**Background**

A maker of packaging machines needs a ceiling-mounted four-axis pick-and-place robot. It takes light goods off a moving belt with a suction tool and groups them in trays or boxes. It is built into the machine's roof, so that belt and boxes stay free from below.

**Goals**

- Carry 1 kg and accelerate it sideways at 10 g.
- Reach every point from 300 to 850 mm from the centre, over a sector of 160°.
- Bring the tool face to any height from 540 to 650 mm below the roof frame's pads.
- Move at 5 m/s along the sector's outer edge and at 1.5 m/s up and down. Turn the tool at 1,500°/s, through a full turn.
- Withstand 600 N upwards on a jammed tool.
- Bring vacuum to the tool through at least 10 mm of clear bore, without winding up the hose.
- Hold every axis when power fails. If control fails at full speed, stop at the ends of travel with nothing broken.
- At the press of a button, push a catch of the machine, beside the robot's top, by 15 mm.

**Constraints**

- 300 a year.
- The frame has four pads, 55 mm across, with M16 screws from below. From the sector's centre they lie at (±138, −217) and (±112, 125) mm.
- Room above the pads: 400 x 500 mm, 600 mm high. Mass: 110 kg at most.
- Tools have an 18 mm spigot, 10 mm long, a dog for a 6 mm notch and a hollow G1/4 screw.
- Supplies: 400 V three-phase, 24 V, air at 6 bar, vacuum. The motor drives stand in the machine's cabinet.
- Dry hall, 10 to 35 °C, two shifts a day.

**Design reasoning**

**What 10 g asks of the arm**

The payload itself pulls only 1 kg x 98 m/s² = 98 N. The arm's own mass is the problem. At 850 mm, 10 g means 98 / 0.85 = 115 rad/s² at the shoulder, so every kilogram far out costs torque.

The usual jointed arm carries its elbow motor at the elbow. Motor and gearhead of the size needed here weigh 9.1 kg. At 500 mm they would take 9.1 x 0.5² x 115 = 260 Nm before anything else moves. A 3.7 kg lift motor at the head would take about 300 Nm more. So all four motors stand still above the roof frame, and the arm carries no wire that could break in two shifts a day.

**Reach and layout**

The upper arm is 500 mm between axes and the forearm 470 mm, with 30° to 150° between them. That gives radii from 253 to 937 mm. The shoulder swings ±110°. As the elbow folds, the tool's bearing from the upper arm shifts by 39° between 850 and 300 mm, so the sector covered at every radius is 220 − 39 = 181°.

**Four shafts in one column**

Four motions must pass the shoulder axis, so they run in nested shafts: elbow crank, upper arm, tool and lift, from the outside in. A gearhead on the axis would block the centre. The two big motors therefore stand beside it and drive ring-shaped wheels through 5:1 planetary gearheads and module 2 spur gears.

- **Shoulder:** 22 to 110 teeth, 25:1 in all. The motor's 25 Nm peak gives 625 Nm, of which 430 Nm are counted on at the arm; the rest speeds up rotor and gears and covers losses. The gearhead then carries 430 / 5 = 86 Nm of its rated 90. At 490°/s the motor turns at 2,040 rpm.
- **Elbow:** 22 to 115 teeth, 26:1. Of 15 x 26.1 = 392 Nm, 270 Nm are counted on. The larger wheel lets its pinion pass the arm wheel.

An eccentric bush sets each mesh to 0.01 mm of backlash, which is 0.01 x 937 / 110 = 0.09 mm at the tool. The gearheads' own play comes on top. Cold takes the backlash away: 10 K close the mesh between aluminium housing and steel gears by 132 x 10 x 11.5 x 10⁻⁶ x 2 tan 20° = 0.011 mm. A wider setting must be worked out before release.

The arm tube is 42CrMo4, 60 mm outside and 49 mm inside. Friction shims and fifteen M6 screws join it at each end: 15 x 12 kN x 0.3 x 30.5 mm = 1,650 Nm. The tube winds up about 0.18° under 430 Nm, or 2.9 mm at full reach, and springs back as the torque falls. That is the price of fitting it inside another shaft.

The aluminium column grows more than the steel in it: 377 mm x 30 K x 11.5 x 10⁻⁶ = 0.13 mm. The lower main bearing therefore slides on the crank tube under a 1.8 kN wave spring, which keeps the preload.

**Folding the elbow with a link**

A belt could drive the elbow, but a pulley in a 100 mm wide arm has a radius of 45 mm at most, and 270 Nm would pull 6 kN. A crank of 225 mm and a link parallel to the upper arm need 1.2 kN, and 2.4 kN at the ends of the range.

The worst case is the elbow's end stop: 610 Nm / (0.225 m x sin 22°) is just under 7.3 kN. The 7075 link, 16 x 15 mm, buckles at about 12.7 kN, and its needle bearings hold 12 kN at rest. The elbow motor now sets the forearm's heading in the room, so the controller must turn it with the shoulder to keep the elbow's angle.

**Lift and turn at the head**

Two T5 belts in each arm carry lift and tool motion outwards, all 1:1. At the head, one turns a ball nut of 40 mm lead and the other a ball spline. Three 8 mm rods guide the carriage.

- **Lift:** 600 N needs 600 x 0.04 / 2π = 3.8 Nm at the nut and 1.9 Nm at the motor after a 2:1 belt. The motor peaks at 8 Nm. At 1.5 m/s it runs at 4,500 rpm.
- **Tool:** a 4:1 belt turns 1.25 Nm into 5 Nm, and 1,000 rpm into 1,500°/s.

Vacuum passes down the hollow spindle, 11 mm at its narrowest. The hose stub stands still on the carriage, and the spindle turns in a seal inside it.

Both arms are pocketed 6061 bodies closed by shells. Dowels carry the shear across the seams, so each works as a closed box. A 600 N push at 937 mm makes 562 Nm, which the arm tube's bearings, 409 mm apart, take with 1.4 kN each.

**Stopping a runaway**

The stretched arm brings about 237 J to the shoulder's stop. One polyurethane arc of 74 cm³ serves both ends of the range, at 3.2 J/cm³. Two smaller buffers on the crank wheel limit the elbow.

The lift has little room. Motor and shafts hold about 28 J and the carriage side 8 J. At 2.6 J/cm³, rings round the rods would have to be over 30 mm high. Instead the forearm's lift pulley sits in a slip hub set to 5 Nm, or 790 N at the tool. It takes the 28 J, and rings below the head and on top of it the rest. That needs 8 / 2.6 = 3.1 cm³, but the rings drawn, 7 and 4 mm high, have only 2.6 and 2.5 cm³ free to give. They must grow to 9 and 5 mm, for which the travel has room. After such a slip the lift has to find its zero again.

**Making 300 a year**

At this volume, housing, arms and head are milled from aluminium plate or the solid. Castings would need tooling and would still have their bearing seats machined. Column, tubes and pulleys are turned, sheet parts laser cut. Stop blocks, lugs and most pulleys are 7075. The main bought parts are motors, gearheads, case-hardened ground gears, ball screw, ball spline, bearings, seals and belts.

**The catch, supplies, assembly and service**

A 20 mm air cylinder with 25 mm of stroke turns a 79 mm lever, whose stud moves 17 mm. A push-button valve feeds it. Each motor has one socket for power, brake and encoder.

Column, shafts, wheels and stops go into the housing first, then the motor belts and the plate. Each gearhead is lowered into mesh with its pinion free, and its braked motor follows. The forearm is built on the bench and lowered into the elbow. The motor belts are reached through two 70 mm hand holes, the upper arm's belts by taking off its lower shell.

**Check against the brief**

- **1 kg at 10 g:** missed at the worst place. Estimated at 10 g in most directions and 7 g in the worst; to be measured. Before release, shoulder and elbow need stronger motors and gearheads, which cost mass and room above the frame, unless the buyer accepts 7 g there. Their sizes have still to be worked out, with the larger rotors' own inertia and within the 15 kg left: at 10/7 of the torque, the shoulder gearhead would carry up to 86 x 10 / 7 = 123 Nm.
- **Reach and sector:** met, 253 to 937 mm; 181° from 300 to 850 mm.
- **Tool height:** met, 525 to 655 mm below the pads, stopping 1 mm short of the buffers.
- **Speeds:** met by calculation: 7.3 m/s at 850 mm, 1.5 m/s after 60 of the lift's 130 mm, and 1,500°/s over ±180°.
- **600 N on the tool:** to be tested. The forearm should bend about 0.6 mm. The elbow's bearings, 16 mm apart, take 600 x 0.47 = 282 Nm; the load on each has still to be worked out.
- **Vacuum:** met, 11 mm, with a hose that does not turn with the tool.
- **Power failure:** met by a spring-applied brake on each motor. Only the lift carries weight, under 3 kg: 30 x 0.04 / (2π x 2) = 0.095 Nm, where such brakes hold over 1 Nm. The lift's brake acts through three belts, so a broken one lets the carriage drop. The manual must therefore have the carriage lowered to the bottom of its travel, where it can drop no further, or propped if the power is off, before anyone reaches under it.
- **Runaway:** open. The shoulder's buffer takes only the arm's energy: a motor still pushing with its full 625 Nm over 31° would add up to 338 J. A torque cut-off independent of the controller and the lift's higher rings must come first, then tests at full speed on the stops of shoulder, elbow and lift. The tool axis has no stop, and can turn on without harm.
- **Catch:** met, 17 mm.
- **Room:** met, 360 x 440 mm and 517 mm high, which leaves 83 mm for plugs.
- **Mass:** about 95 kg by a sum of the pieces, under 110; to be weighed.
- **Frame, tools and supplies:** met, with four M16 threads in 56 mm recesses, an 18 mm pilot, a 6 mm notch and G1/4.
- **Two shifts, 10 to 35 °C:** to be tested.
- **300 a year:** no piece made for it needs a casting die or a mould, but machining hours and cost aren't worked out yet.

Two weak spots remain. The long belts wind up by an estimated 1.5° at 3 Nm on the tool. And a blocked arm at full motor torque would load the shoulder gearhead with 25 x 5 = 125 Nm, so its drive must be set to cut the current as soon as the motor lags its path by 25°, which is 1° at the arm. The gearhead's permitted emergency torque must still be checked against this load. The model still has the shoulder and elbow motors and gearheads described here, not the stronger ones.

design.py (build123d, millimetres) builds the pieces and their assembly, and ends with product, the parts list, where each made piece names the folder of its shop programs. Its other words: bodies: what moves as one, the first standing still; joins: how the copies of a body hold; joints: a tree, each at 0 in the pose drawn; holds_by: the pair that keeps a setting, or hand, or load; stops: copies that meet at the end of a range; loops: pins that close a linkage; couples: gears, screws, belts and cables; cables: drawn only; order: each copy with the way it comes from, and how far; show: about six seconds of the product at work; stands: false if it is held, hung or bolted down; mounted: what a wall, door or bench holds; part_of: the larger machine; yearly: how many are made in a year; spec: the ratings, loads, sizes and flows of such a product; drives: what moves each axis; tools: tool points with their payload; unit: two parts of one bought reducer or screw. Part 1 of 4:

FILE: design.py
"""Ceiling-mounted four-axis pick-and-place robot: four fixed servos, four nested shafts, a link-driven elbow and belts to lift and tool."""
import math
from itertools import accumulate
from typing import NamedTuple

from build123d import *


# ---------------------------------------------------------------- axes
UPPER, FORE, CRANK = 500, 470, 225  # between the axes
MODULE, ARM_WHEEL_TEETH, CRANK_WHEEL_TEETH, PINION_TEETH, GEARHEAD_RATIO = 2, 110, 115, 22, 5  # the elbow's pinion passes the smaller arm wheel freely
BACKLASH = 0.005  # of each gear: the teeth are ground after hardening and run in grease, and each mesh is set by an eccentric bush of its own
SHOULDER_CENTRES, ELBOW_CENTRES = (MODULE * (count + PINION_TEETH) / 2 for count in (ARM_WHEEL_TEETH, CRANK_WHEEL_TEETH))
ARM_HEADING, ELBOW_ANGLE = 174, 75.5  # the elbow's angle lies between the links
FORE_HEADING = ARM_HEADING - 180 - ELBOW_ANGLE
ARM_MIDDLE, ARM_SWING, ELBOW_MIN, ELBOW_MAX, OVERRUN = 225, 110, 30, 150, 1  # the lugs meet their buffers OVERRUN past the range
ELBOW_GIVE = 7  # of an elbow buffer that stops the forearm from full speed
FOLDED = ELBOW_MIN - OVERRUN - ELBOW_GIVE  # the least angle of link and crank
LIFT_LEAD = 40

# ---------------------------------------------------------------- heights of the pieces' datum faces
Z_COLUMN, Z_HOUSING, Z_PLATE, Z_TOP = 160, 553, 661, 673
Z_CRANK_TUBE, Z_ARM_TUBE, Z_TOOL_TUBE, Z_LIFT_SHAFT = 150, 123, 87, 68.5
Z_CRANK_WHEEL, Z_ARM_WHEEL, Z_TOOL_WHEEL, Z_LIFT_WHEEL = 567, 589, 616, 646
Z_STOP_FLOOR, Z_DECK = 610, 630
Z_CRANK, Z_LINK, Z_UPPER, Z_NECK, Z_FORE = 127, 131, 100, 120, 156
Z_AXLE, Z_TOOL_PULLEY, Z_LIFT_PULLEY, Z_NUT_SLEEVE, Z_SPLINE_SLEEVE = 109, 87, 68, 126, 94
Z_HEAD, Z_LOWER_YOKE, Z_UPPER_YOKE = 93, 36, 295

# ---------------------------------------------------------------- general
EDGE = 0.5  # lead-in chamfer; all other edges are broken by hand and drawn sharp
SEAT = 0.01  # a bearing's seats, k5 and M6, are so much tighter than its nominal sizes
PILOT, WIDE_PILOT = 0.03, 0.1  # play of a spigot, up to 100 across and over
DOWEL_D, DOWEL_L, DOWEL_OUT, DOWEL_GRIP, DOWEL_PLAY = 6, 16, 7, 0.02, 0.02  # ISO 2338, pressed into one piece and sliding in the other
DOWN, UP = (0, 0, -1), (0, 0, 1)
PITCH = {3: 0.5, 4: 0.7, 5: 0.8, 6: 1, 8: 1.25, 9.73: 0.907, 10: 1.5, 16: 2}
CLEAR = {3: 3.4, 4: 4.5, 5: 5.5, 6: 6.6, 8: 9}
FACET = 30  # lean of the arms' facets from upright
LEAN = math.tan(math.radians(FACET))
WALL = 3.5
CORNER = 6.5  # inside corners of the arms' pockets
T5_PITCH, T5_UNDER_PITCH, BELT_BACK = 5, 0.85, 1  # T5 belts to ISO 17396
T5_TOOTH_W, T5_TOOTH_H, T5_TOOTH_FLANK = 2.65, 1.2, 20  # a belt's tooth, from its root
T5_DEPTH, T5_PLAY = 1.4, 0.05  # a groove is deeper than the tooth, and wider at every depth by this at least
T5_HOB, T5_HOB_FLANK = 1.5, 14.5  # module and pressure angle of the hob whose shifted flanks follow the tooth's 40 degrees
MOTOR_TEETH, TOOL_WHEEL_TEETH, LIFT_WHEEL_TEETH, ARM_TEETH, FORE_TEETH = 24, 96, 48, 36, 26
WIDE_BELT, SLIM_BELT, BELT_PLAY = 15, 10, 0.5
WIDE_FACE, SLIM_FACE = WIDE_BELT + 2 * BELT_PLAY, SLIM_BELT + 2 * BELT_PLAY
FLANGE_T, FLANGE_GRIP = 1, 0.08  # steel rings, pressed on the pulleys after hobbing
ROLLER_D, ROLLER_HUB, ROLLER_THROW = 30, 17, 3.5  # eccentric tension rollers on the belts' backs
KEY_LENGTH, KEY_PROUD = 10, {5: 2, 6: 2.5}  # DIN 6885 A
BEARINGS = {"71822": (110, 140, 16), "71814": (70, 90, 10), "71910": (50, 72, 12), "6808": (40, 52, 7), "6807": (35, 47, 7), "6806": (30, 42, 7),
            "6804": (20, 32, 7), "6802": (15, 24, 5), "6903": (17, 30, 7), "6003": (17, 35, 10)}  # ISO 15
BEARING_GRAMS = {"71822": 500, "71814": 130, "71910": 130, "6808": 33, "6807": 29, "6806": 25, "6804": 18}  # of the large sizes
ON, IN = {n: size[0] + SEAT for n, size in BEARINGS.items()}, {n: size[1] - SEAT for n, size in BEARINGS.items()}  # seats on a shaft and in a bore


class Holes(NamedTuple):
    """Like holes. kind: drilled, tapped, reamed, bored or milled; head: a counterbore (diameter, depth); sink: a countersink's diameter."""
    at: list
    way: tuple
    d: float
    depth: float
    kind: str = "drilled"
    through: bool = False
    head: tuple = None
    sink: float = 0


class Turned(NamedTuple):
    """Corners (diameter, z[, fillet]) of the outside and of the bore, from the lower end up; threads: (male, d, pitch, from, to)."""
    outside: list
    inside: list = []
    threads: list = []

    @property
    def length(self):
        return self.outside[-1][1]


class Teeth(NamedTuple):
    count: int
    module: float
    tip: float
    backlash: float
    z0: float
    z1: float
    shift: float = 0
    pressure_angle: float = 20


class Wave(NamedTuple):
    """A wave spring, which gives so many newtons at its fitted height."""
    diameters: tuple
    waves: int
    thickness: float
    height: float
    free: float
    newtons: float


class Keyseat(NamedTuple):
    """On the +x side of a shaft of diameter d, with its middle at z."""
    d: float
    width: float
    z: float


def polar(r, angle):
    return r * math.cos(math.radians(angle)), r * math.sin(math.radians(angle))


def circle_of(d, count, z, start=0, centre=(0, 0)):
    return [(centre[0] + x, centre[1] + y, z) for x, y in (polar(d / 2, start + 360 * k / count) for k in range(count))]


def both_sides(points):
    return [(x, side * y) for x, y in points for side in (1, -1)]


def on(points, z):
    return [(p[0], p[1], z) for p in points]


def dowel_seats(points, z, way):
    return Holes(on(points, z), way, DOWEL_D - DOWEL_GRIP, DOWEL_L - DOWEL_OUT, "reamed")


def dowel_sockets(points, way):
    return Holes(on(points, 0), way, DOWEL_D + DOWEL_PLAY, DOWEL_OUT + 0.5, "reamed")


def steps(*rows, start=0):
    """Corners of a stepped shaft or bore from (diameter, up to z)."""
    return [corner for (d, z), low in zip(rows, [start] + [z for _, z in rows]) for corner in ((d, low), (d, z))]


def blended(corners, radius, *which):
    """The same corners, with a fillet at those of these numbers."""
    return [(*corner, radius) if k in which else corner for k, corner in enumerate(corners)]


def tip_diameter(count):
    return round(count * T5_PITCH / math.pi - T5_UNDER_PITCH, 2)


def flange_seat(count):
    """Just under the roots of a pulley's grooves."""
    return math.floor(tip_diameter(count) - 2 * T5_DEPTH - 0.1)


def flanged(count, face, start):
    """Rows of a stepped shaft for a pulley's teeth between the seats of its two flanges."""
    return (flange_seat(count), start + FLANGE_T), (tip_diameter(count), start + FLANGE_T + face), (flange_seat(count), start + 2 * FLANGE_T + face)


def belt_flange(count):
    """Its bevelled face, the upper one, leads the belt in."""
    tip = tip_diameter(count)
    return Turned([(math.ceil(tip + 4), 0), (math.ceil(tip + 4), 0.6 * FLANGE_T), (round(tip), FLANGE_T)], steps((flange_seat(count) - FLANGE_GRIP, FLANGE_T)))


def half_gap(teeth, r):
    """Half the angle, in degrees, of the gap between two involute teeth at radius r."""
    pitch_r, pressure = teeth.count * teeth.module / 2, math.radians(teeth.pressure_angle)
    width = teeth.module * (math.pi / 2 - 2 * teeth.shift * math.tan(pressure)) + teeth.backlash
    here, at_pitch = (math.tan(a) - a for a in (math.acos(min(pitch_r * math.cos(pressure) / r, 1)), pressure))
    return math.degrees(width / (2 * pitch_r) + here - at_pitch)


def t5(count, z0, z1):
    """A pulley's grooves, which clear the belt's teeth by T5_PLAY where they are tightest."""
    tip = tip_diameter(count)
    teeth = Teeth(count, T5_HOB, tip, 0, z0, z1, round((tip / 2 - T5_DEPTH) / T5_HOB - count / 2 + 1.25, 2), T5_HOB_FLANK)

    def lacking(depth):
        width = T5_TOOTH_W - 2 * depth * math.tan(math.radians(T5_TOOTH_FLANK)) + T5_PLAY
        return (width / (tip - 2 * depth) - math.radians(half_gap(teeth, tip / 2 - depth))) * count * T5_HOB
    return teeth._replace(backlash=round(max(0, *(lacking(T5_TOOTH_H * k / 4) for k in range(5))), 2))


# ---------------------------------------------------------------- gear housing and motor plate
HOUSING_W, HOUSING_FRONT, HOUSING_BACK, HOUSING_R = 360, -255, 185, 40
HOUSING_H, PLATE_T = Z_TOP - Z_HOUSING, Z_TOP - Z_PLATE
LEDGE, HOUSING_FLOOR, HOUSING_STEP = HOUSING_H - PLATE_T, 12, 42
DECK_LEDGE, STOP_SEAT = Z_DECK - Z_HOUSING, Z_STOP_FLOOR - Z_HOUSING
LIP, UPPER_WALL, MIDDLE_WALL, LOWER_WALL, HOUSING_CORNER, BOSS_R, SMALL_BOSS_R, MOUNT_BOSS_R, PLATE_PLAY = 5, 9, 13, 25, 12, 9, 6.5, 17, 0.5
COLUMN_SPIGOT, COLUMN_CIRCLE = 150, 170
MOUNTS = [(side * x, y) for x, y in ((138, -217), (112, 125)) for side in (1, -1)]
SIDE_SCREWS = [(side * 165.5, y) for side in (1, -1) for y in (-125, 12.5, 150)]
END_SCREWS = [(side * 105, -240.5) for side in (1, -1)] + [(x, 170.5) for x in (-75, 130)]  # sunk
PLATE_DOWELS = [(162, -90), (-162, -90)]
LIFTING_POINTS = [(-43, 140), (150, 45), (-25, -185)]  # M10 for eye bolts, DIN 580
HAND_HOLES, HAND_HOLE_D = [(-100, -45), (58, 3)], 70  # over a span of each motor belt, to change it and to measure its tension
# The deck keeps the gears' grease from the motor belts, and carries these while they are slack
DECK_T, DECK_PLAY, GREASE_AT, GREASE_D = 2, 0.5, (-116, -22), 10  # the teeth are greased through a plug under the first hand hole
DECK_SIDE_SCREWS, DECK_END_SCREWS = [(side * 163, y) for side in (1, -1) for y in (-180, 75)], [(0, -238), (35, 168)]
SHOULDER_DRIVE, ELBOW_DRIVE = 63, 143  # bearings of the gearheads from the column
SHOULDER_AT, ELBOW_AT = polar(SHOULDER_CENTRES, SHOULDER_DRIVE), polar(ELBOW_CENTRES, ELBOW_DRIVE)
TOOL_DRIVE, TOOL_CENTRES, LIFT_DRIVE, LIFT_CENTRES, LIFT_TURN = 233, 165, 288, 95.5, -12
TOOL_AT, LIFT_AT = polar(TOOL_CENTRES, TOOL_DRIVE), polar(LIFT_CENTRES, LIFT_DRIVE)
GEARHEAD_SIDE, GEARHEAD_H, GEARHEAD_NOSE, GEARHEAD_CIRCLE, GEARHEAD_SHAFT = 100, 77, 70, 85, 22
# Each gearhead stands on a drive flange, and is lowered into mesh by hand before its motor is on, so that its pinion turns freely
# The flange swings on a long dowel in one ear; an eccentric bush in the other sets the mesh, and is drawn in the middle of its adjustment
DRIVE_FLANGE_L, DRIVE_FLANGE_T, DRIVE_FLANGE_R, EAR, EAR_HALF, DRIVE_TURNS = 172, 12, 12, 74, 34, (0, -90)
ECCENTRIC_D, ECCENTRIC_THROW, SLOT_PLAY, PIVOT_L = 16, 0.5, 1, 35
EAR_SCREWS, EAR_DOWELS = both_sides([(-EAR, EAR_HALF), (EAR, EAR_HALF)]), [(-EAR, 0), (EAR, 0)]
HUB_D, HUB_FROM, HUB_SCREW, HUB_ACCESS = 54, 56, (6, 19.5, 64), 10  # clamping hub for the motor's shaft, and the hole for its key, at the rear
EARTH_AT = (120, -40)  # takes the lug of the machine's protective conductor on a bare spot
MOTOR_SHIFT = 0.8  # each way: the belt motors slide on the plate to tension their belts

# ---------------------------------------------------------------- end stops
# The arm wheel carries two lugs. The upper one meets the shoulder's buffer in the housing, the lower one the buffers of an arc on the crank wheel
# The buffers are polyurethane rubber of 95 Shore A. From full speed they give a third of their length, and take 3.2 J per cm3
STOP_IN, STOP_OUT, STOP_H, STOP_LUG_ARC, STOP_PIN, STOP_SCREW_AT, STOP_HEAD = 60, 98, 17, 44, 12, 11.5, (14, 8.5)
STOP_R, STOP_AT = (STOP_IN + STOP_OUT) / 2, 180 - ARM_MIDDLE  # the lugs' bearing from the upper arm, which puts the block on +x
LUG_PIN_HOLE, LUG_SCREWS = Holes([(STOP_R, 0, STOP_H)], DOWN, STOP_PIN + DOWEL_PLAY, STOP_H, "reamed", True), on(both_sides([polar(STOP_R, STOP_SCREW_AT)]), STOP_H)
STOP_LUG_HOLES = [LUG_PIN_HOLE, Holes(LUG_SCREWS, DOWN, CLEAR[8], STOP_H, through=True, head=STOP_HEAD)]
SHOULDER_LUG_HOLES = [LUG_PIN_HOLE, Holes(LUG_SCREWS, DOWN, 8, STOP_H, "tapped", True)]
# The elbow's 50 J take 7 degrees: 820 Nm at the peak, 610 of them through the crank tube, and 7.3 kN in the folded link
BUFFER_H, BUFFER_OVER, ELBOW_BUFFER_ARC, TAIL_D, TAIL_NECK, TAIL_IN = 15, 2, 20, 10, 7, 8  # a buffer's tail is glued in a keyhole
ELBOW_STOP_ARC, ELBOW_STOP_AT = 360 - (ELBOW_MAX - ELBOW_MIN) - 2 * (OVERRUN + ELBOW_BUFFER_ARC) - STOP_LUG_ARC, STOP_AT + (ELBOW_MIN + ELBOW_MAX) / 2
ELBOW_STOP_ANGLES = (-54, -18, 18, 54)  # of its screws
ELBOW_STOP_HOLES = Holes(on([polar(STOP_R, a) for a in ELBOW_STOP_ANGLES], STOP_H), DOWN, 8, STOP_H, "tapped", True)
# One long buffer serves both ends of the shoulder's range. It floats between two shoes in a channel of the block: the lug pushes one, the channel's end holds the other
# The stretched arm's 237 J take 31 degrees: 880 Nm at the peak, 750 of them through the arm tube
SHOULDER_LUG_ARC, SHOE_ARC, STOP_BLOCK_ARC, SHOULDER_GIVE = 34, 7, 136, 36  # the lug has room for so much give
CHANNEL_ARC = 360 - 2 * (ARM_SWING + OVERRUN) - SHOULDER_LUG_ARC
SHOULDER_BUFFER_ARC = CHANNEL_ARC - 2 * SHOE_ARC
STOP_BLOCK_RADII, CHANNEL_RADII, SHOE_RADII, SHOULDER_BUFFER_RADII = (39, 113), (45, 108), (45.5, 107.5), (54, 104)  # the buffer has room to bulge
SHOULDER_LUG_RADII, LUG_WAY_RADII = (65, 93), (63.5, 94.5)
STOP_FLOOR_T, STOP_BLOCK_H, CHANNEL_H, SHOE_H, SHOULDER_BUFFER_H, CHANNEL_CORNER, SHOE_CORNER = 2, 17.5, 15, 14.5, 12, 3.2, 2.7
STOP_FOOT, STOP_FOOT_HALF, STOP_CORNER, PINION_WAY = (120, 148), 70, 8.5, 26
STOP_SCREWS, STOP_DOWELS = both_sides([(sum(STOP_FOOT) / 2, y) for y in (14, 38)]), both_sides([(sum(STOP_FOOT) / 2, 58)])
STOP_FLOOR_SCREWS = both_sides([polar(52, 61), polar(101, 57)])
STOP_BLOCK_HOLES = [Holes(on(STOP_SCREWS, 0), UP, CLEAR[8], STOP_BLOCK_H, through=True), Holes(on(STOP_DOWELS, 0), UP, STOP_PIN + DOWEL_PLAY, STOP_BLOCK_H, "reamed", True),
                    Holes(on(STOP_FLOOR_SCREWS, 0), UP, 3, 8, "tapped")]
STOP_BLOCK_RECESSES = Holes(on(STOP_SCREWS, STOP_BLOCK_H), DOWN, *STOP_HEAD, "milled")
STOP_FLOOR_HOLES = [Holes(on(points, 0), UP, d, STOP_FLOOR_T, through=True) for points, d in ((STOP_SCREWS, CLEAR[8]), (STOP_DOWELS, STOP_PIN + 0.5))]
STOP_FLOOR_SUNK_HOLES = Holes(on(STOP_FLOOR_SCREWS, 0), UP, CLEAR[3], STOP_FLOOR_T, through=True, sink=6.72)


# ---------------------------------------------------------------- motors, latch, and the holes of housing, deck and plate
class Servo(NamedTuple):
    """IEC 60072 flange: pilot, bolt circle, screw and shaft; brake: its diameter and height; ribs: their heights across the socket's boss."""
    side: float
    length: float
    cap: float
    taper: float
    seams: tuple
    socket: float
    pilot: float
    circle: float
    screw: float
    shaft: tuple
    brake: tuple
    ribs: tuple = ()

    @property
    def body(self):
        return self.length - self.cap

    @property
    def room(self):
        """Radius of the room for brake, encoder and leads."""
        return self.brake[0] / 2 + 9.5

    @property
    def encoder(self):
        return self.body + self.brake[1]

    @property
    def lead(self):
        """Where the winding's leads come through the rear end shield."""
        return -3, 6 - self.room


SHOULDER_SERVO = Servo(128, 298, 42, 4, (214,), 288, 110, 145, 8, (24, 50), (78, 20))
ELBOW_SERVO = Servo(100, 220, 38, 6, (155,), 207, 95, 115, 8, (24, 50), (58, 16))
SMALL_SERVO = Servo(95, 192, 64, 10, (), 156, 80, 100, 6, (19, 40), (44, 22), (162, 169.5))
SERVO_FLANGE, SOCKET_D, SOCKET_OUT, RIB_H, RIB_OUT = 14, 30, 17, 2.5, 1.5
FRONT_SHIELD, REAR_SHIELD, STATOR_SHARE, ROTOR_SHARE, ENCODER_D, ENCODER_H = 22, 10, 0.82, 0.42, 38, 14

LATCH_PIVOT, CYLINDER_PIVOT, CLEVIS_AT, VALVE_AT = (-165, -158), (78, -228), (-128, -228), (-112, -197)
POST_BASE, POST_D, LEVER_H, LEVER_T, LUG_H, CLEVIS_PIN, LATCH_STROKE = 10, 10, 24, 8, 7.8, 8, 25
LEVER, CYLINDER = math.dist(LATCH_PIVOT, CLEVIS_AT), math.dist(CYLINDER_PIVOT, CLEVIS_AT)
LEVER_HEADING = math.degrees(math.atan2(CLEVIS_AT[1] - LATCH_PIVOT[1], CLEVIS_AT[0] - LATCH_PIVOT[0]))
Z_LATCH, Z_HOSE, PORT_X, VENT_X, VALVE_H = Z_TOP + POST_BASE + LEVER_H / 2, Z_TOP + 50, -20, -115, 24
PORT, PORT_L, VALVE_ENDS, VALVE_BUTTON = 9.73, 5, (-16, 28), 21  # G1/8 ports, ISO 228
CYLINDER_EYE_H, FOOT_D, FOOT_T, FOOT_CIRCLE, FOOT_LOCK_Z = 16, 36, 3, 27, 10  # rear eye to ISO 6432
FOOT_SCREWS = circle_of(FOOT_CIRCLE, 3, FOOT_T, 70)
VALVE_SCREWS = [(VALVE_AT[0] + side * 11, VALVE_AT[1]) for side in (1, -1)]

CYLINDER_PORTS = [Holes([(PORT_X, 0, LEVER_H / 2)], DOWN, PORT, PORT_L + 1.5, "milled"), Holes([(VENT_X, -12, 0)], (0, 1, 0), PORT, PORT_L + 1.5, "milled")]
VALVE_PORTS = [Holes([(0, 0, VALVE_H)], DOWN, PORT, PORT_L + 1.5, "milled"), Holes([(VALVE_ENDS[1], 0, VALVE_H / 2)], (-1, 0, 0), PORT, PORT_L + 1.5, "milled")]

MOUNT_RECESSES = Holes(on(MOUNTS, 0), UP, 56, 3, "milled")
MOUNT_HOLES = Holes(on(MOUNTS, 3), UP, 16, 26, "tapped")  # M16 from the machine's roof frame
HOUSING_BORE = Holes([(0, 0, 0)], UP, COLUMN_SPIGOT, HOUSING_FLOOR, "milled", True)
HOUSING_COLUMN_HOLES = Holes(circle_of(COLUMN_CIRCLE, 8, 0, 22.5), UP, CLEAR[8], HOUSING_FLOOR, through=True)
HOUSING_SCREW_HOLES = Holes(on(SIDE_SCREWS + END_SCREWS, LEDGE), DOWN, 6, 15, "tapped")
HOUSING_DOWEL_HOLES = dowel_seats(PLATE_DOWELS, LEDGE, DOWN)
HOUSING_INNER_HOLES = [Holes(on(DECK_SIDE_SCREWS + DECK_END_SCREWS, DECK_LEDGE), DOWN, 6, 10, "tapped"), Holes(on(STOP_SCREWS, STOP_SEAT), DOWN, 8, 17, "tapped"),
                       Holes(on(STOP_DOWELS, STOP_SEAT), DOWN, STOP_PIN - DOWEL_GRIP, 21, "reamed")]
DECK_HOLES = [Holes(on(points, 0), UP, d, DECK_T, through=True) for points, d in (
    ([(0, 0)], 54), ([SHOULDER_AT, ELBOW_AT], GEARHEAD_NOSE + 2), (DECK_SIDE_SCREWS + DECK_END_SCREWS, CLEAR[6]), ([GREASE_AT], GREASE_D))]


def on_drives(points):
    """Where these points of both drive flanges lie on the motor plate."""
    return [tuple(Vector(*centre) + Vector(*p).rotate(Axis.Z, turn))[:2] for centre, turn in zip((SHOULDER_AT, ELBOW_AT), DRIVE_TURNS) for p in points]


GEARHEAD_SCREW_HOLES = Holes(circle_of(GEARHEAD_CIRCLE, 4, 0, 45), UP, CLEAR[6], DRIVE_FLANGE_T, through=True, head=(11, 6.5))
DRIVE_FLANGE_HOLES = [Holes([(0, 0, DRIVE_FLANGE_T)], DOWN, GEARHEAD_NOSE, DRIVE_FLANGE_T, "bored", True), Holes(on(EAR_SCREWS, DRIVE_FLANGE_T), DOWN, 10, DRIVE_FLANGE_T, through=True)]
PIVOT_HOLE = Holes(on(EAR_DOWELS[:1], 0), UP, DOWEL_D + DOWEL_PLAY, DRIVE_FLANGE_T, "reamed", True)
SMALL_SERVO_SCREWS = circle_of(SMALL_SERVO.circle, 4, 0, 45, TOOL_AT) + circle_of(SMALL_SERVO.circle, 4, 0, 45 + LIFT_TURN, LIFT_AT)
PLATE_HOLES = [
    Holes(on([SHOULDER_AT, ELBOW_AT], PLATE_T), DOWN, GEARHEAD_NOSE + 2, PLATE_T, "milled", True),
    Holes(on(on_drives(EAR_SCREWS), PLATE_T), DOWN, 8, PLATE_T, "tapped", True),
    Holes(on(on_drives(EAR_DOWELS), PLATE_T), DOWN, DOWEL_D - DOWEL_GRIP, PLATE_T, "reamed", True),
    Holes(on([TOOL_AT, LIFT_AT], PLATE_T), DOWN, SMALL_SERVO.pilot + 2 * MOTOR_SHIFT, PLATE_T, "milled", True),
    Holes(on(SIDE_SCREWS, PLATE_T), DOWN, CLEAR[6], PLATE_T, through=True),
    Holes(on(END_SCREWS, PLATE_T), DOWN, CLEAR[6], PLATE_T, through=True, head=(11, 6.5)),
    Holes(on([LATCH_PIVOT, EARTH_AT], PLATE_T), DOWN, 6, PLATE_T, "tapped", True),
    Holes(on(SMALL_SERVO_SCREWS, PLATE_T), DOWN, 5, PLATE_T, "tapped", True),
    Holes(on(VALVE_SCREWS, PLATE_T), DOWN, 3, PLATE_T, "tapped", True),
    Holes([(CYLINDER_PIVOT[0] + x, CYLINDER_PIVOT[1] + y, PLATE_T) for x, y, _ in FOOT_SCREWS], DOWN, 4, PLATE_T, "tapped", True),
    Holes(on(LIFTING_POINTS, PLATE_T), DOWN, 10, PLATE_T, "tapped", True),
    Holes(on(HAND_HOLES, PLATE_T), DOWN, HAND_HOLE_D, PLATE_T, "milled", True)]
PLATE_UNDER_HOLES = [Holes([(0, 0, 0)], UP, 100, 7, "milled"),  # a motor belt passes here over the lift wheel and its end screw, with the plate on
                     dowel_sockets(PLATE_DOWELS, UP)]
ECCENTRIC = Turned(steps((ECCENTRIC_D - PILOT, DRIVE_FLANGE_T)))
ECCENTRIC_HOLES = [Holes([(ECCENTRIC_THROW, 0, DRIVE_FLANGE_T)], DOWN, DOWEL_D + 0.03, DRIVE_FLANGE_T, "reamed", True),
                   Holes(on(both_sides([(0, 5.5)]), DRIVE_FLANGE_T), DOWN, 2, 4)]  # for a pin spanner

# ---------------------------------------------------------------- column and nested shafts
COLUMN_D, COLUMN_FLANGE, COLUMN_L = 160, 222, Z_HOUSING - Z_COLUMN
COLUMN_SEAT = BEARINGS["71822"][1] - 0.05  # P6: still tight when the aluminium is 30 K warmer
# The upper main bearing carries the arm. The lower one slides on the crank tube, and a wave spring preloads the pair at any temperature
# The tool tube and the lift shaft likewise hang in their upper bearings: the lower outer rings slide in their seats, under wave springs
MAIN_SPRING, TOOL_SPRING, LIFT_SPRING = Wave((110.5, 118), 7, 2.4, 4, 6, 1800), Wave((46, 51.5), 4, 0.5, 2.5, 4, 150), Wave((26.5, 31.5), 3, 0.4, 2, 3.5, 90)
SPRING_SEAT, SPRING_H, SLIDING_SEAT, TOOL_FLOAT = 18, MAIN_SPRING.height, 0.01, 0.5
COLUMN = Turned([(COLUMN_D, 0), (COLUMN_D, COLUMN_L - 27, 14), (COLUMN_FLANGE, COLUMN_L - 12, 4), (COLUMN_FLANGE, COLUMN_L)]
                + steps((COLUMN_SPIGOT - WIDE_PILOT, COLUMN_L + HOUSING_FLOOR), start=COLUMN_L), steps((COLUMN_SEAT, 24 + SPRING_H), (132, 389), (COLUMN_SEAT, 405)))
COLUMN_HOLES = Holes(on(HOUSING_COLUMN_HOLES.at, COLUMN_L), DOWN, 8, 15, "tapped")
CRANK_COLLAR, ARM_COLLAR, TUBE_DOWEL, DOWEL_IN = 120, 75, (5, 14), 8
CRANK_TUBE = Turned(steps((CRANK_COLLAR - WIDE_PILOT, 17), (118, SPRING_SEAT), (BEARINGS["71822"][0] - 0.02, 40)) + steps((96, 377), start=60) + steps((ON["71822"], 427), start=397),
                    steps((IN["71814"], 18), (86, 417), (IN["71814"], 427)))
ARM_TUBE = Turned(steps((ARM_COLLAR - PILOT, 35), (ON["71814"], 47)) + steps((60, 428), start=61) + steps((ON["71814"], 481), start=442),
                  steps((BEARINGS["6808"][1] + SLIDING_SEAT, TOOL_FLOAT + 7 + TOOL_SPRING.height), (49, 474), (IN["6808"], 481)))
TOOL_TUBE = Turned(steps((ON["6808"], 43.5), (42.4, 510), (ON["6808"], 547), (37.7, 549.5), (40, 559)),
                   steps((BEARINGS["6804"][1] + SLIDING_SEAT, 7 + LIFT_SPRING.height), (28.2, 552), (IN["6804"], 559)), [(True, 40, 1.5, 549.5, 559)])
LIFT_SHAFT = Turned(steps((ON["6804"], 25.5), (22, 570.5), (ON["6804"], 590)))
TOOL_TUBE_KEYS, LIFT_SHAFT_KEYS = [Keyseat(40, 6, 16), Keyseat(40, 6, 539)], [Keyseat(20, 6, 8.5), Keyseat(20, 6, 583.5)]
LIFT_SHAFT_HOLES = [Holes([(0, 0, 0)], UP, 6, 15, "tapped"), Holes([(0, 0, LIFT_SHAFT.length)], DOWN, 6, 15, "tapped")]
CRANK_SPACER = Turned(steps((118, 0.5), (COLUMN_SPIGOT, 2.5), (118, 9)), steps((110.1, 9)))  # its rim shields the main bearing from spent grease
# The arm spacer sets the preload of its bearings, steel in steel: it is faced to suit at assembly, and drawn at its nominal length
ARM_SPACER = Turned(steps((76, 24)), steps((70.1, 24)))
TOOL_SPACER = Turned(steps((43.5, 12)), steps((40.1, 12)))


class Ring(NamedTuple):
    """The joint at each end of a drive tube: its first place takes a dowel, which clocks it, and the others screws, whose grip carries the torque.
    relief: how far the screws' holes are opened before their thread begins; shim: the friction shim's diameters."""
    circle: float
    places: int
    screw: float
    relief: float
    shim: tuple

    def dowel(self, z):
        return circle_of(self.circle, self.places, z)[:1]

    def screws(self, z):
        return circle_of(self.circle, self.places, z)[1:]


# Screws of class 12.9, at 8 and 12 kN, clamp a diamond-coated friction shim in each joint: at a friction of 0.3 it grips 1300 and 1650 Nm
# They stretch over 15 to 25 mm, so that settling costs them little, and at the upper arm their heads bear on a hard ring
CRANK_RING, ARM_RING, SHIM_T = Ring(100, 12, 5, 10, (92, 108)), Ring(61, 16, 6, 14, (53, 69)), 0.2
PRESSURE_RING_DIAMETERS, PRESSURE_RING_T = (50, 72), 2  # spreads the screws' pull to 115 MPa on the aluminium
PRESSURE_RING_HOLES = Holes(circle_of(ARM_RING.circle, ARM_RING.places, 0), UP, CLEAR[ARM_RING.screw], PRESSURE_RING_T, through=True)


def tube_holes(tube, ring):
    return [h for z, way in ((0, UP), (tube.length, DOWN))
            for h in (Holes(ring.screws(z), way, ring.screw + 0.2, ring.relief), Holes(ring.screws(z), way, ring.screw, ring.relief + 13, "tapped"),
                      Holes(ring.dowel(z), way, TUBE_DOWEL[0] - DOWEL_GRIP, DOWEL_IN, "reamed"))]


def flange_holes(ring, z, way, depth, head=None):
    """For the screws and the dowel of a drive tube."""
    return [Holes(ring.screws(z), way, CLEAR[ring.screw], depth, through=True, head=head), Holes(ring.dowel(z), way, TUBE_DOWEL[0] + 0.1, depth, through=True)]


# ---------------------------------------------------------------- gears and belt wheels
WHEEL_W, RIM_T, WEB_T, REGISTER_H = 20, 12, 8, 3 + SHIM_T
CRANK_WEB, ARM_WEB = 7, WHEEL_W - WEB_T  # heights of the webs' undersides: the elbow's stop lies between the two
PINION_W, PINION_L, PINION_HUB, PINION_LEAD = 22, 40, 36, 1
Z_PINIONS = [z - (PINION_W - WHEEL_W) / 2 for z in (Z_ARM_WHEEL, Z_CRANK_WHEEL)]


def gear(count, width):
    return Teeth(count, MODULE, MODULE * (count + 2), BACKLASH, 0, width)


def wheel_blank(teeth, web, register, bore):
    """A rim on a web, which has a register for its tube."""
    rim = teeth.tip - 2 * RIM_T
    inside = blended(blended(steps((rim, web), (register + PILOT, web + REGISTER_H), (bore, web + WEB_T)), 1.5, 1), EDGE, 3)
    return Turned(steps((teeth.tip, WHEEL_W)), inside + [(rim, web + WEB_T, 1.5), (rim, WHEEL_W)] * (web + WEB_T < WHEEL_W))


CRANK_GEAR, ARM_GEAR, PINION_GEAR = gear(CRANK_WHEEL_TEETH, WHEEL_W), gear(ARM_WHEEL_TEETH, WHEEL_W), gear(PINION_TEETH, PINION_W)
CRANK_WHEEL, ARM_WHEEL = wheel_blank(CRANK_GEAR, CRANK_WEB, BEARINGS["71822"][0], 84), wheel_blank(ARM_GEAR, ARM_WEB, BEARINGS["71814"][0], 49)
# A pinion is keyed and bonded to its shaft, and the lower ends of its teeth are bevelled to find their gaps
PINION = Turned([(PINION_GEAR.tip - 4 * MODULE, 0)] + blended(steps((PINION_GEAR.tip, PINION_W), (PINION_HUB, PINION_L), start=PINION_LEAD), 1.5, 2), steps((GEARHEAD_SHAFT + 0.02, PINION_L)))
PINION_SCREW = Holes([(PINION_HUB / 2, 0, (PINION_W + PINION_L) / 2)], (-1, 0, 0), 5, (PINION_HUB - GEARHEAD_SHAFT) / 2 - KEY_PROUD[6], "tapped", True)  # bears on the key
CRANK_WHEEL_HOLES = flange_holes(CRANK_RING, CRANK_WEB + WEB_T, DOWN, WEB_T - REGISTER_H) + [
    Holes([(*polar(STOP_R, ELBOW_STOP_AT + a), CRANK_WEB) for a in ELBOW_STOP_ANGLES], UP, CLEAR[8], WEB_T, through=True, sink=17.92),
    Holes(circle_of(2 * STOP_R, 10, CRANK_WEB + WEB_T, ELBOW_STOP_AT)[3:8], DOWN, 30, WEB_T, "milled", True)]
ARM_WHEEL_HOLES = flange_holes(ARM_RING, WHEEL_W, DOWN, WEB_T - REGISTER_H) + [
    Holes([(*polar(STOP_R, STOP_AT + side * STOP_SCREW_AT), WHEEL_W) for side in (1, -1)], DOWN, CLEAR[8], WEB_T, through=True),
    Holes(circle_of(140, 8, WHEEL_W, STOP_AT)[1:], DOWN, 42, WEB_T, "milled", True),
    Holes([(*polar(STOP_R, STOP_AT), WHEEL_W)], DOWN, STOP_PIN - DOWEL_GRIP, WEB_T, "reamed", True)]
SLIP, TOOL_HUB, LIFT_HUB = 0.08, 17, 1  # bore of a keyed pulley over its nominal size, and the hubs under the belt wheels
TOOL_WHEEL = Turned(steps((52, TOOL_HUB), *flanged(TOOL_WHEEL_TEETH, SLIM_FACE, TOOL_HUB)[:2]), steps((40 + SLIP, TOOL_HUB + 3), (136, TOOL_HUB + FLANGE_T + SLIM_FACE)))
LIFT_WHEEL = Turned(steps((23.5, LIFT_HUB), *flanged(LIFT_WHEEL_TEETH, SLIM_FACE, LIFT_HUB)[:2]), steps((20 + SLIP, LIFT_HUB + FLANGE_T + SLIM_FACE)))
ARM_TIP = tip_diameter(ARM_TEETH)
WIDE_FLANGE, SLIM_FLANGE, TOOL_WHEEL_FLANGE, LIFT_WHEEL_FLANGE = map(belt_flange, (ARM_TEETH, FORE_TEETH, TOOL_WHEEL_TEETH, LIFT_WHEEL_TEETH))


def arm_pulley(bore, hub, hub_length):
    length = WIDE_FACE + 2 * FLANGE_T + hub_length
    return Turned(steps(*flanged(ARM_TEETH, WIDE_FACE, 0), (hub, length)), steps((bore + SLIP, length)))


class Pulley(NamedTuple):
    blank: Turned
    teeth: Teeth
    bore: float
    key: float
    holes: list = []


def key_screw(bore, key, z):
    """The M4 set screw that bears on a pulley's key."""
    return [Holes([(ARM_TIP / 2, 0, z)], (-1, 0, 0), 4, (ARM_TIP - bore) / 2 - KEY_PROUD[key], "tapped", True)]


ARM_GROOVES = t5(ARM_TEETH, FLANGE_T, FLANGE_T + WIDE_FACE)
TOOL_WHEEL_PULLEY = Pulley(TOOL_WHEEL, t5(TOOL_WHEEL_TEETH, TOOL_HUB + FLANGE_T, TOOL_WHEEL.length), 40, 6)
LIFT_WHEEL_PULLEY = Pulley(LIFT_WHEEL, t5(LIFT_WHEEL_TEETH, LIFT_HUB + FLANGE_T, LIFT_WHEEL.length), 20, 6)
SHOULDER_TOOL_PULLEY = Pulley(arm_pulley(40, 49, 6.5), ARM_GROOVES, 40, 6, key_screw(40, 6, 14))
SHOULDER_LIFT_PULLEY = Pulley(arm_pulley(20, 23.5, 1), ARM_GROOVES, 20, 6)
ELBOW_TOOL_PULLEY = Pulley(arm_pulley(30, 33.5, 4), ARM_GROOVES, 30, 5, key_screw(30, 5, 11.5))
ELBOW_LIFT_PULLEY = Pulley(arm_pulley(15, 17.7, 1), ARM_GROOVES, 15, 5)
MOTOR_HUB, MOTOR_PULLEY_L, MOTOR_KEY_TOP = 34, 22, SMALL_SERVO.shaft[0] / 2 + KEY_PROUD[6]
MOTOR_PULLEY_SCREW = Holes([(MOTOR_HUB / 2, 0, MOTOR_PULLEY_L - 4.5)], (-1, 0, 0), 4, MOTOR_HUB / 2 - MOTOR_KEY_TOP, "tapped", True)  # bears on the key
END_WASHER_D, END_WASHER_T = 28, 2

# ---------------------------------------------------------------- crank and link
CRANK_H, CRANK_SEAT, CRANK_BORE, EYE_R, KEEL, LUG_TOP = 32.5, Z_CRANK_TUBE - SHIM_T - Z_CRANK, 84, 16, -9, 2
CRANK_EDGE, LUG_EDGE, CRANK_UNDERCUT, SLOPE_FROM, SLOPE_TO = 10, -6, 60, 80, 207
KEEL_FROM, BEVEL_Z, BEVEL_FOOT, BEVEL_GAP = 150, 8, 6, 9  # clear of upper arm and link at the ends of the elbow's range
LINK_W, LINK_H, EYE_H, LINK_BLEND, PIN_SEAT = 16, 15, 20, 20, 7
CRANK_RECESS = Holes([(0, 0, CRANK_H)], DOWN, CRANK_COLLAR, CRANK_H - CRANK_SEAT, "milled")
CRANK_CENTRE = Holes([(0, 0, CRANK_SEAT)], DOWN, CRANK_BORE, CRANK_SEAT, "milled", True)
CRANK_HOLES = [flange_holes(CRANK_RING, 0, UP, CRANK_SEAT, (9.5, 8))[0], flange_holes(CRANK_RING, CRANK_SEAT, DOWN, CRANK_SEAT)[1]]
# Each eye has a sealed needle bearing NA4902, good for 12 kN at rest, between two thrust washers
# Each pin is pressed into its lever and drawn onto a broad shoulder by an M8 screw
PIN_D, PIN_NOSE, NEEDLE_D, NEEDLE_INNER_W, NEEDLE_OUTER_W = 15, 20, 28, 14, 13  # ISO 1206
THRUST_D, THRUST_T, THRUST_PLAY = 26, 1, 0.2
PIN_SHOULDER, EYE_SKIRT, NOSE_H = 27, EYE_H - LINK_H, (LINK_H - NEEDLE_INNER_W) / 2 + THRUST_PLAY  # the noses clamp the inner ring and centre the washers
Z_NEEDLE, Z_LINK_PIN = Z_LINK + EYE_H - (LINK_H + NEEDLE_INNER_W) / 2, Z_CRANK + LUG_TOP - PIN_SEAT + 0.5
CRANK_PIN_HOLES = [Holes([(CRANK, 0, LUG_TOP)], DOWN, PIN_D - SEAT, PIN_SEAT, "bored"),
                   Holes([(CRANK, 0, LUG_TOP - PIN_SEAT)], DOWN, CLEAR[8], LUG_TOP - PIN_SEAT - KEEL, through=True)]
EYES = [(0, 0), (UPPER, 0)]
LINK_TOP_HOLES = [Holes(on(EYES, EYE_H), DOWN, NEEDLE_D - 2 * SEAT, LINK_H - THRUST_T, "bored"), Holes(on(EYES, EYE_SKIRT + THRUST_T), DOWN, THRUST_D + 0.2, THRUST_T, "milled", True)]
LINK_UNDER_HOLE = Holes(on(EYES[:1], 0), UP, PIN_SHOULDER + 1, EYE_SKIRT, "milled")
PIN_SPACER = Turned(steps((PIN_SHOULDER, 2.5 - NOSE_H), (PIN_NOSE, 2.5)), steps((PIN_D + 0.1, 2.5)))
PIN_RISE = Z_NEEDLE - Z_LINK_PIN
LINK_PIN = Turned(steps((PIN_D + SEAT, PIN_SEAT - 0.5), (PIN_SHOULDER, PIN_RISE - NOSE_H), (PIN_NOSE, PIN_RISE), (PIN_D + SEAT, PIN_RISE + NEEDLE_INNER_W - 0.5)))
LINK_PIN_HOLES = [Holes([(0, 0, 0)], UP, 8, 13, "tapped"), Holes([(0, 0, LINK_PIN.length)], DOWN, 4, 7.6, "tapped")]
PIN_CAP = Turned(steps((PIN_NOSE, NOSE_H), (THRUST_D, 3)), [(CLEAR[4], 0), (CLEAR[4], 0.77), (8.96, 3)])
PIN_HEAD_D, PIN_HEAD_IN, FOREARM_PIN_GRIP = 24, 2.5, 20  # its head is sunk in the forearm's floor, under the tool belt
PIN_NECK, PIN_NECK_L, PIN_NECK_LEAD, PIN_NECK_GRIP = 16, 3, 1, 0.04  # only the neck is pressed in: the bearing's seat passes the forearm's bore freely
FOREARM_PIN = Turned(steps((PIN_D + SEAT, FOREARM_PIN_GRIP - PIN_NECK_L - PIN_NECK_LEAD))
                     + steps((PIN_NECK + PIN_NECK_GRIP, FOREARM_PIN_GRIP), (PIN_HEAD_D, FOREARM_PIN_GRIP + 3), start=FOREARM_PIN_GRIP - PIN_NECK_L))
FOREARM_PIN_HOLE = Holes([(0, 0, 0)], UP, 8, 15.5, "tapped")
PIN_WASHER = Turned(steps((THRUST_D, 5.5 - NOSE_H), (PIN_NOSE, 5.5)), [(17.92, 0), (CLEAR[8], 4.46), (CLEAR[8], 5.5)])

# ---------------------------------------------------------------- upper arm
SHOULDER_R, ELBOW_R, UPPER_H, UPPER_ROOF, UPPER_PADS = 55, 50, 26, 22, 14
SHOULDER_CREASE, ELBOW_CREASE, SHOULDER_DEPTH, ELBOW_DEPTH = 33, 9, 72, 43  # below the seam
UPPER_BAYS = [(45, 196), (200, 326), (330, 450)]  # between the ribs
SHELL_LEVELS = (12, 20, 27, 35, 39, 44, 51, 58, 65)  # floors of the shell's pockets
SCALLOP_W, SCALLOP_SEAT, SCREW_INSET = 10, 12, 5
DEEP_SCALLOP_SEAT = 16.5  # at the shoulder, where a cutter reaches no higher
NECK_SPIGOT, NECK_CIRCLE, NECK_SCREWS = 77, 85, 7
PRY_W, PRY_IN, PRY_H = 12, 2, 1.5  # a slot for a screwdriver in the seam, at each end; it ends within the arm's wall, so that the belt room stays closed
WIDE_ROLLER_H, SLIM_ROLLER_H = 19, 13
ROLLER_POST = Turned(steps((14, 14)), steps((CLEAR[6], 14)))  # carries a lift belt's roller past the tool belt
UPPER_ROLLERS = [(60, 0, 6.5), (UPPER - 60, 0, 1.5)]  # the bosses for the screws of the tool belt's and the lift belt's roller


def upper_half_width(x):
    return SHOULDER_R + (ELBOW_R - SHOULDER_R) * x / UPPER


SHELL_SCREWS = both_sides([(x, upper_half_width(x) - SCREW_INSET) for x in (12, 82, 168, 254, 340, 426)] + [(UPPER + 11, math.sqrt((ELBOW_R - SCREW_INSET) ** 2 - 11 ** 2))])
# Dowels carry the shear across the seams of both arms. They are pressed into the arm and slide in its shell, which comes off by hand
SHELL_DOWELS = both_sides([(-12, math.sqrt((SHOULDER_R - SCREW_INSET) ** 2 - 12 ** 2))] + [(x, upper_half_width(x) - SCREW_INSET) for x in (211, 470)])
UPPER_SEAT = Z_ARM_TUBE - SHIM_T - Z_UPPER
UPPER_TOP_HOLES = [Holes([(0, 0, UPPER_H)], DOWN, ARM_COLLAR, UPPER_H - UPPER_SEAT, "bored"),
                   Holes([(UPPER, 0, UPPER_H)], DOWN, NECK_SPIGOT, UPPER_H - UPPER_PADS, "bored", True)]
UPPER_HOLES = flange_holes(ARM_RING, UPPER_SEAT, DOWN, UPPER_SEAT - UPPER_PADS) + [
    Holes([(0, 0, UPPER_SEAT)], DOWN, 49, UPPER_SEAT - UPPER_PADS, "milled", True),
    Holes(circle_of(NECK_CIRCLE, NECK_SCREWS, UPPER_H, 0, (UPPER, 0)), DOWN, CLEAR[4], UPPER_H - UPPER_PADS, through=True)]
UPPER_UNDER_HOLES = [Holes(on(SHELL_SCREWS, 0), UP, 4, 15, "tapped"), dowel_seats(SHELL_DOWELS, 0, UP)] + [Holes([boss], UP, 6, depth, "tapped") for boss, depth in zip(UPPER_ROLLERS, (13, 14))]
SHELL_HOLES = [Holes(on(screws, 0), DOWN, CLEAR[4], seat, through=True) for screws, seat in ((SHELL_SCREWS[:4], DEEP_SCALLOP_SEAT), (SHELL_SCREWS[4:], SCALLOP_SEAT))]
SHELL_DOWEL_HOLES = dowel_sockets(SHELL_DOWELS, DOWN)
PRY_SLOTS = [(-SHOULDER_R + PRY_IN - PRY_W / 2, -1), (UPPER + ELBOW_R - PRY_IN + PRY_W / 2, 1)]  # the centre of each round slot, and its way out

# ---------------------------------------------------------------- elbow
NECK = Turned(steps((NECK_SPIGOT - PILOT, 6), (2 * ELBOW_R, 35.5)), steps((IN["71910"], 12), (66, 16), (IN["71910"], 28), (85, 35.5)))
NECK_HOLES = Holes(circle_of(NECK_CIRCLE, NECK_SCREWS, 6), UP, 4, 10, "tapped")
AXLE_CIRCLE, AXLE_PILOT = 66, 50
AXLE = Turned(steps((50, 10), (47.7, 12.5), (ON["71910"], 39), (56, 40), (75, 47), (AXLE_PILOT - PILOT, 50)), steps((IN["6806"], 7), (38, 43), (IN["6806"], 50)),
              [(True, 50, 1.5, 0, 10)])
AXLE_HOLES = Holes(circle_of(AXLE_CIRCLE, 8, 47, 22.5)[1:-1], DOWN, 5, 7, "tapped", True)  # none under the belts

IDLER_TUBE = Turned(steps((ON["6806"], 72), (33.5, 72.5), *flanged(FORE_TEETH, SLIM_FACE, 72.5)), steps((IN["6802"], 5.2), (20, 80.5), (IN["6802"], 85.5)))
# The lift's pulley on the idler shaft sits in a slip hub: two disc springs press it between two linings with 640 N, and it slips at 5 Nm, or 790 N at the tool
# If the lift overruns, the hub takes the 28 J of motor and shafts, and the forearm belt pulls under 280 N. The controller sees the overrun and finds its zero again at the buffers
SLIP_SHAFT, LINING_D, LINING_T, SLIP_COLLAR, SLIP_WEB, SLIP_WASHER_T, SLIP_FLAT, SLIP_NUT = 12, 30, 1.5, 3, 5, 3, 5, (22, 4, 17)  # the nut is a KM1
DISC_SPRING, DISC_SPRING_FREE, DISC_SPRING_H = (25, 12.2, 0.9), 1.6, 1.25  # DIN 2093 B 25
SLIP_FROM = 105  # the collar's underside, along the shaft
SLIP_STACK = list(accumulate((SLIP_FROM + SLIP_COLLAR, LINING_T, SLIP_WEB, LINING_T, SLIP_WASHER_T, 2 * DISC_SPRING_H, SLIP_NUT[1])))  # where each of these ends
IDLER_SHAFT = Turned(steps((ON["6802"], SLIP_FROM - 1), (17.5, SLIP_FROM), (LINING_D, SLIP_STACK[0]), (SLIP_SHAFT, SLIP_STACK[-1] + 1.5)), [],
                     [(True, SLIP_SHAFT, 1, SLIP_STACK[4], SLIP_STACK[-1] + 1.5)])
SLIP_PULLEY = Turned(steps(*flanged(FORE_TEETH, SLIM_FACE, 0)),
                     steps((LINING_D + 1, SLIP_COLLAR + LINING_T), (SLIP_SHAFT + 0.03, SLIP_COLLAR + LINING_T + SLIP_WEB), (LINING_D + 1, SLIM_FACE + 2 * FLANGE_T)))
IDLER_SPAN = IDLER_TUBE.length - 2 * BEARINGS["6802"][2]
IDLER_SLEEVE = Turned(steps((18, IDLER_SPAN)), steps((15.5, IDLER_SPAN)))  # takes the end screw's pull between the inner rings; the lower outer ring is 0.2 off its shoulder
IDLER_TUBE_KEY, IDLER_SHAFT_KEY, IDLER_SHAFT_HOLE = Keyseat(30, 5, 11.5), Keyseat(15, 5, 8.5), Holes([(0, 0, 0)], UP, 6, 15, "tapped")


def top_grooves(blank):
    return t5(FORE_TEETH, blank.length - FLANGE_T - SLIM_FACE, blank.length - FLANGE_T)


# ---------------------------------------------------------------- forearm and head
FORE_H, HEAD_HALF, HEAD_FROM, HEAD_DROP, SKIRT_FROM, SKIRT_DROP, CAP_T = 31, 36, FORE - 52, 13, 52, 26, 4
NOSE_FROM, NOSE_TO, NOSE_R, NOSE_BLEND = FORE + 17, FORE + 46.5, 55, 8
HEAD_BACK, CAP_BACK, HEAD_FLOOR_FROM, ROOM_TO, LINK_WAY = FORE - 74, FORE - 60, FORE - 84, FORE + 29, (90, 355)
COVER_CREASE, COVER_ELBOW, COVER_HEAD = 2, 36, 4
COVER_LEVELS, COVER_INSET, COVER_BOSS = (5, 11, 17, 23, 28), 8.5, 5.5
SCREW_X, PIN_DROP = FORE - 47.5, 3
FORE_ROLLERS = [(62, -12.5), (378, 3.5)]  # the screws of the tool belt's and the lift belt's roller
THICK_FLOOR, AXLE_PAD, AXLE_PAD_TO, BELT_WAY = (CRANK - 45, CRANK + 45), 10, 42, 26  # the floor is thicker at the link's pin and round the axle
ROOT_RAIL = (-20, 80)  # so far the flanks are as thick as the screws' bosses
ROD_D, YOKE_H, YOKE_R, ROD_IN = 8, 18, 6.5, 12
ROD_L = Z_UPPER_YOKE - Z_LOWER_YOKE - YOKE_H + 2 * ROD_IN
RODS = [(35, 0)] + both_sides([(-28, 28)])  # from the spindle
HEAD_RODS = [(FORE + x, y) for x, y in RODS]
BLOCK_H, ISLAND_H, ISLAND_WALL, WIPER_D, WIPER_H, WIPER_IN, BUSH_D, BUSH_L = Z_FORE - HEAD_DROP - Z_HEAD, 14, 3, 13, 5.5, 1.5, 10, 10
BLOCK_SCREWS, CAP_SCREWS = both_sides([(FORE + 12, 28.5), (SCREW_X + 2, 28.5)]), both_sides([(FORE + 33, 13.5), (FORE - 14, 31)])
# The lift's range ends where the yokes touch the buffers. The controller brakes it in time, and stops it 1 short of them
# Should it fail, the buffers take 8 J at most, those of carriage and ball nut and of the slipping hub's push: 2.6 J per cm3
ROD_BUFFER_D, ROD_BUFFER_H = 15, 7  # under the head
SPINDLE_BUFFER = 30, 21  # round the spindle on the cap, as high as the rods' wiper rings
LIFT_DOWN, LIFT_UP = Z_UPPER_YOKE - (Z_FORE + FORE_H + CAP_T + WIPER_H - WIPER_IN), Z_HEAD - ROD_BUFFER_H - (Z_LOWER_YOKE + YOKE_H)


def fore_half_width(x):
    return ELBOW_R + (HEAD_HALF - ELBOW_R) * x / HEAD_FROM


COVER_SCREWS = both_sides([(x, fore_half_width(x) - COVER_INSET) for x in range(80, 337, 64)])
COVER_DOWELS = both_sides([(x, fore_half_width(x) - COVER_INSET) for x in (5, 304)])  # the first pair makes a closed box of forearm and shell from the elbow's axle on
FORE_TOP_HOLES = [Holes(on(AXLE_HOLES.at, AXLE_PAD), DOWN, CLEAR[5], AXLE_PAD, through=True),
                  Holes(on(BLOCK_SCREWS, WALL), DOWN, CLEAR[4], WALL + HEAD_DROP, through=True),
                  Holes(on(HEAD_RODS[1:], WALL), DOWN, 8.6, WALL + HEAD_DROP, through=True),
                  Holes(on(HEAD_RODS[:1], FORE_H), DOWN, 8.6, FORE_H + HEAD_DROP, through=True),
                  Holes(on(CAP_SCREWS, FORE_H), DOWN, 3, 8, "tapped"),
                  dowel_seats(COVER_DOWELS, FORE_H, DOWN),
                  Holes([(CRANK, 0, WALL)], DOWN, PIN_HEAD_D + 0.5, PIN_HEAD_IN, "milled")]
COVER_SEAT = 21  # of the screws' heads
FORE_UNDER_HOLES = [Holes(on(COVER_SCREWS, -PIN_DROP), UP, CLEAR[4], FORE_H + PIN_DROP, through=True, head=(7.5, COVER_SEAT + PIN_DROP)),
                    Holes([(0, 0, 0)], UP, AXLE_PILOT, WALL, "bored", True),
                    Holes(on(FORE_ROLLERS, 0), UP, CLEAR[6], WALL, through=True),
                    Holes([(CRANK, 0, -PIN_DROP)], UP, PIN_NECK, PIN_DROP + WALL - PIN_HEAD_IN, "bored", True)]
COVER_HOLES = [Holes(on(COVER_SCREWS, 0), UP, 4, 7.2, "tapped"), dowel_sockets(COVER_DOWELS, UP)]
COVER_MARK = Holes([(0, 0, COVER_ELBOW)], DOWN, 4, 2)  # marks the elbow axis for zeroing
BLOCK_TOP = BLOCK_H + ISLAND_H
BLOCK_TOP_HOLES = [Holes([(FORE, 0, BLOCK_TOP)], DOWN, IN["6807"], 7, "bored"), Holes([(SCREW_X, 0, BLOCK_TOP)], DOWN, IN["6806"], 7, "bored"),
                   Holes([(FORE, 0, BLOCK_TOP - 7)], DOWN, 43, BLOCK_TOP - 23, "milled", True), Holes([(SCREW_X, 0, BLOCK_TOP - 7)], DOWN, 38, BLOCK_TOP - 47, "milled", True),
                   Holes(on(BLOCK_SCREWS, BLOCK_H), DOWN, 4, 11, "tapped")]
BLOCK_UNDER_HOLES = [Holes([(FORE, 0, 0)], UP, IN["6807"], 16, "bored"), Holes([(SCREW_X, 0, 0)], UP, IN["6806"], 40, "bored"),
                     Holes(on(HEAD_RODS, 0), UP, BUSH_D, BLOCK_H, "reamed", True, (WIPER_D, WIPER_IN))]
CAP_HOLES = [Holes([(FORE, 0, CAP_T)], DOWN, 21, CAP_T, through=True), Holes([(SCREW_X, 0, CAP_T)], DOWN, 16, CAP_T, through=True),
             Holes(on(HEAD_RODS, CAP_T), DOWN, 8.6, CAP_T, through=True, head=(WIPER_D, WIPER_IN)), Holes(on(CAP_SCREWS, CAP_T), DOWN, CLEAR[3], CAP_T, through=True, sink=6.72)]
SPLINE_NUT_D, SPLINE_NUT_L, BALL_NUT_L, BALL_SCREW_D, SPINDLE_D, SPINDLE_BORE = 30, 50, 34, 15, 20, 11
SPLINE_SLEEVE = Turned(steps((35, 7), (32.7, 9.5), (ON["6807"], 63), *flanged(FORE_TEETH, SLIM_FACE, 65.5)[:2]), steps((SPLINE_NUT_D + PILOT, SPLINE_NUT_L), (22, 77.5)),
                       [(True, 35, 1.5, 0, 7)])
SPLINE_GROOVES = t5(FORE_TEETH, SPLINE_SLEEVE.length - SLIM_FACE, SPLINE_SLEEVE.length)
# The tool belt slides onto the spline sleeve from above, and the sleeve's upper flange is a keeper that is screwed on after it
KEEPER_T, KEEPER_CIRCLE = 2.5, 30
KEEPER = Turned([(d, z and z + KEEPER_T - FLANGE_T) for d, z in SLIM_FLANGE.outside], steps((21, KEEPER_T)))
KEEPER_HOLES = Holes(circle_of(KEEPER_CIRCLE, 3, 0), UP, CLEAR[3], KEEPER_T, through=True, sink=6.72)
SPLINE_SLEEVE_HOLES = Holes(circle_of(KEEPER_CIRCLE, 3, SPLINE_SLEEVE.length), DOWN, 3, 7, "tapped")
SPLINE_LOCKNUT = Turned(steps((46, 7), (38.5, 8)), steps((35, 8)), [(False, 35, 1.5, 0, 8)])  # a ring nut: a slotted one has no room in the bearing's bore
SPLINE_LOCKNUT_HOLES = Holes(circle_of(41, 4, 0), UP, 3, 4)  # for a pin socket
NUT_SLEEVE = Turned(steps((ON["6806"], 31), (32.5, 34), (28, 46), (32.5, 47.5), *flanged(FORE_TEETH, SLIM_FACE, 47.5)), steps((24, 12), (22.5, 16), (17, 60.5)),
                    [(False, 24, 1.5, 0, 12)])  # waisted where the tool belt passes

# ---------------------------------------------------------------- lift carriage and spindle
LIFT_SCREW = (SCREW_X - FORE, 0)
YOKE_TAIL_R, YOKE_BULGE_R, JOURNAL, RETAINER_CIRCLE, YOKE_PLATE_T, Z_SCREW_END = 12, 24.5, 10, 41.5, 2, 52
YOKE_PLATE_SCREWS = both_sides([(-41, 14.5)])
GUIDE_ROD = Turned(steps((ROD_D, ROD_L)))
ROD_HOLES = [Holes([(0, 0, 0)], UP, 4, 8, "tapped"), Holes([(0, 0, ROD_L)], DOWN, 4, 8, "tapped")]
FLANK = Vector(RODS[0][0] - RODS[1][0], RODS[0][1] - RODS[1][1]).normalized()
YOKE_SIDE_HOLES = [Holes([(RODS[1][0] + s * FLANK.X - YOKE_R * FLANK.Y, side * (RODS[1][1] + s * FLANK.Y + YOKE_R * FLANK.X), 6) for s in (7.5, 17)],
                         (FLANK.Y, -side * FLANK.X, 0), 3, 4, "tapped") for side in (1, -1)]  # for hose holders
FLOAT = 0.5  # each way: the lower bearing locates the spindle, the upper one slides in its seat
UPPER_SEAT_H, STUB_FOOT_D, STUB_FOOT_H = BEARINGS["6903"][2] + 2 * FLOAT, 32, 5
UPPER_YOKE_FLOOR = YOKE_H - STUB_FOOT_H - UPPER_SEAT_H
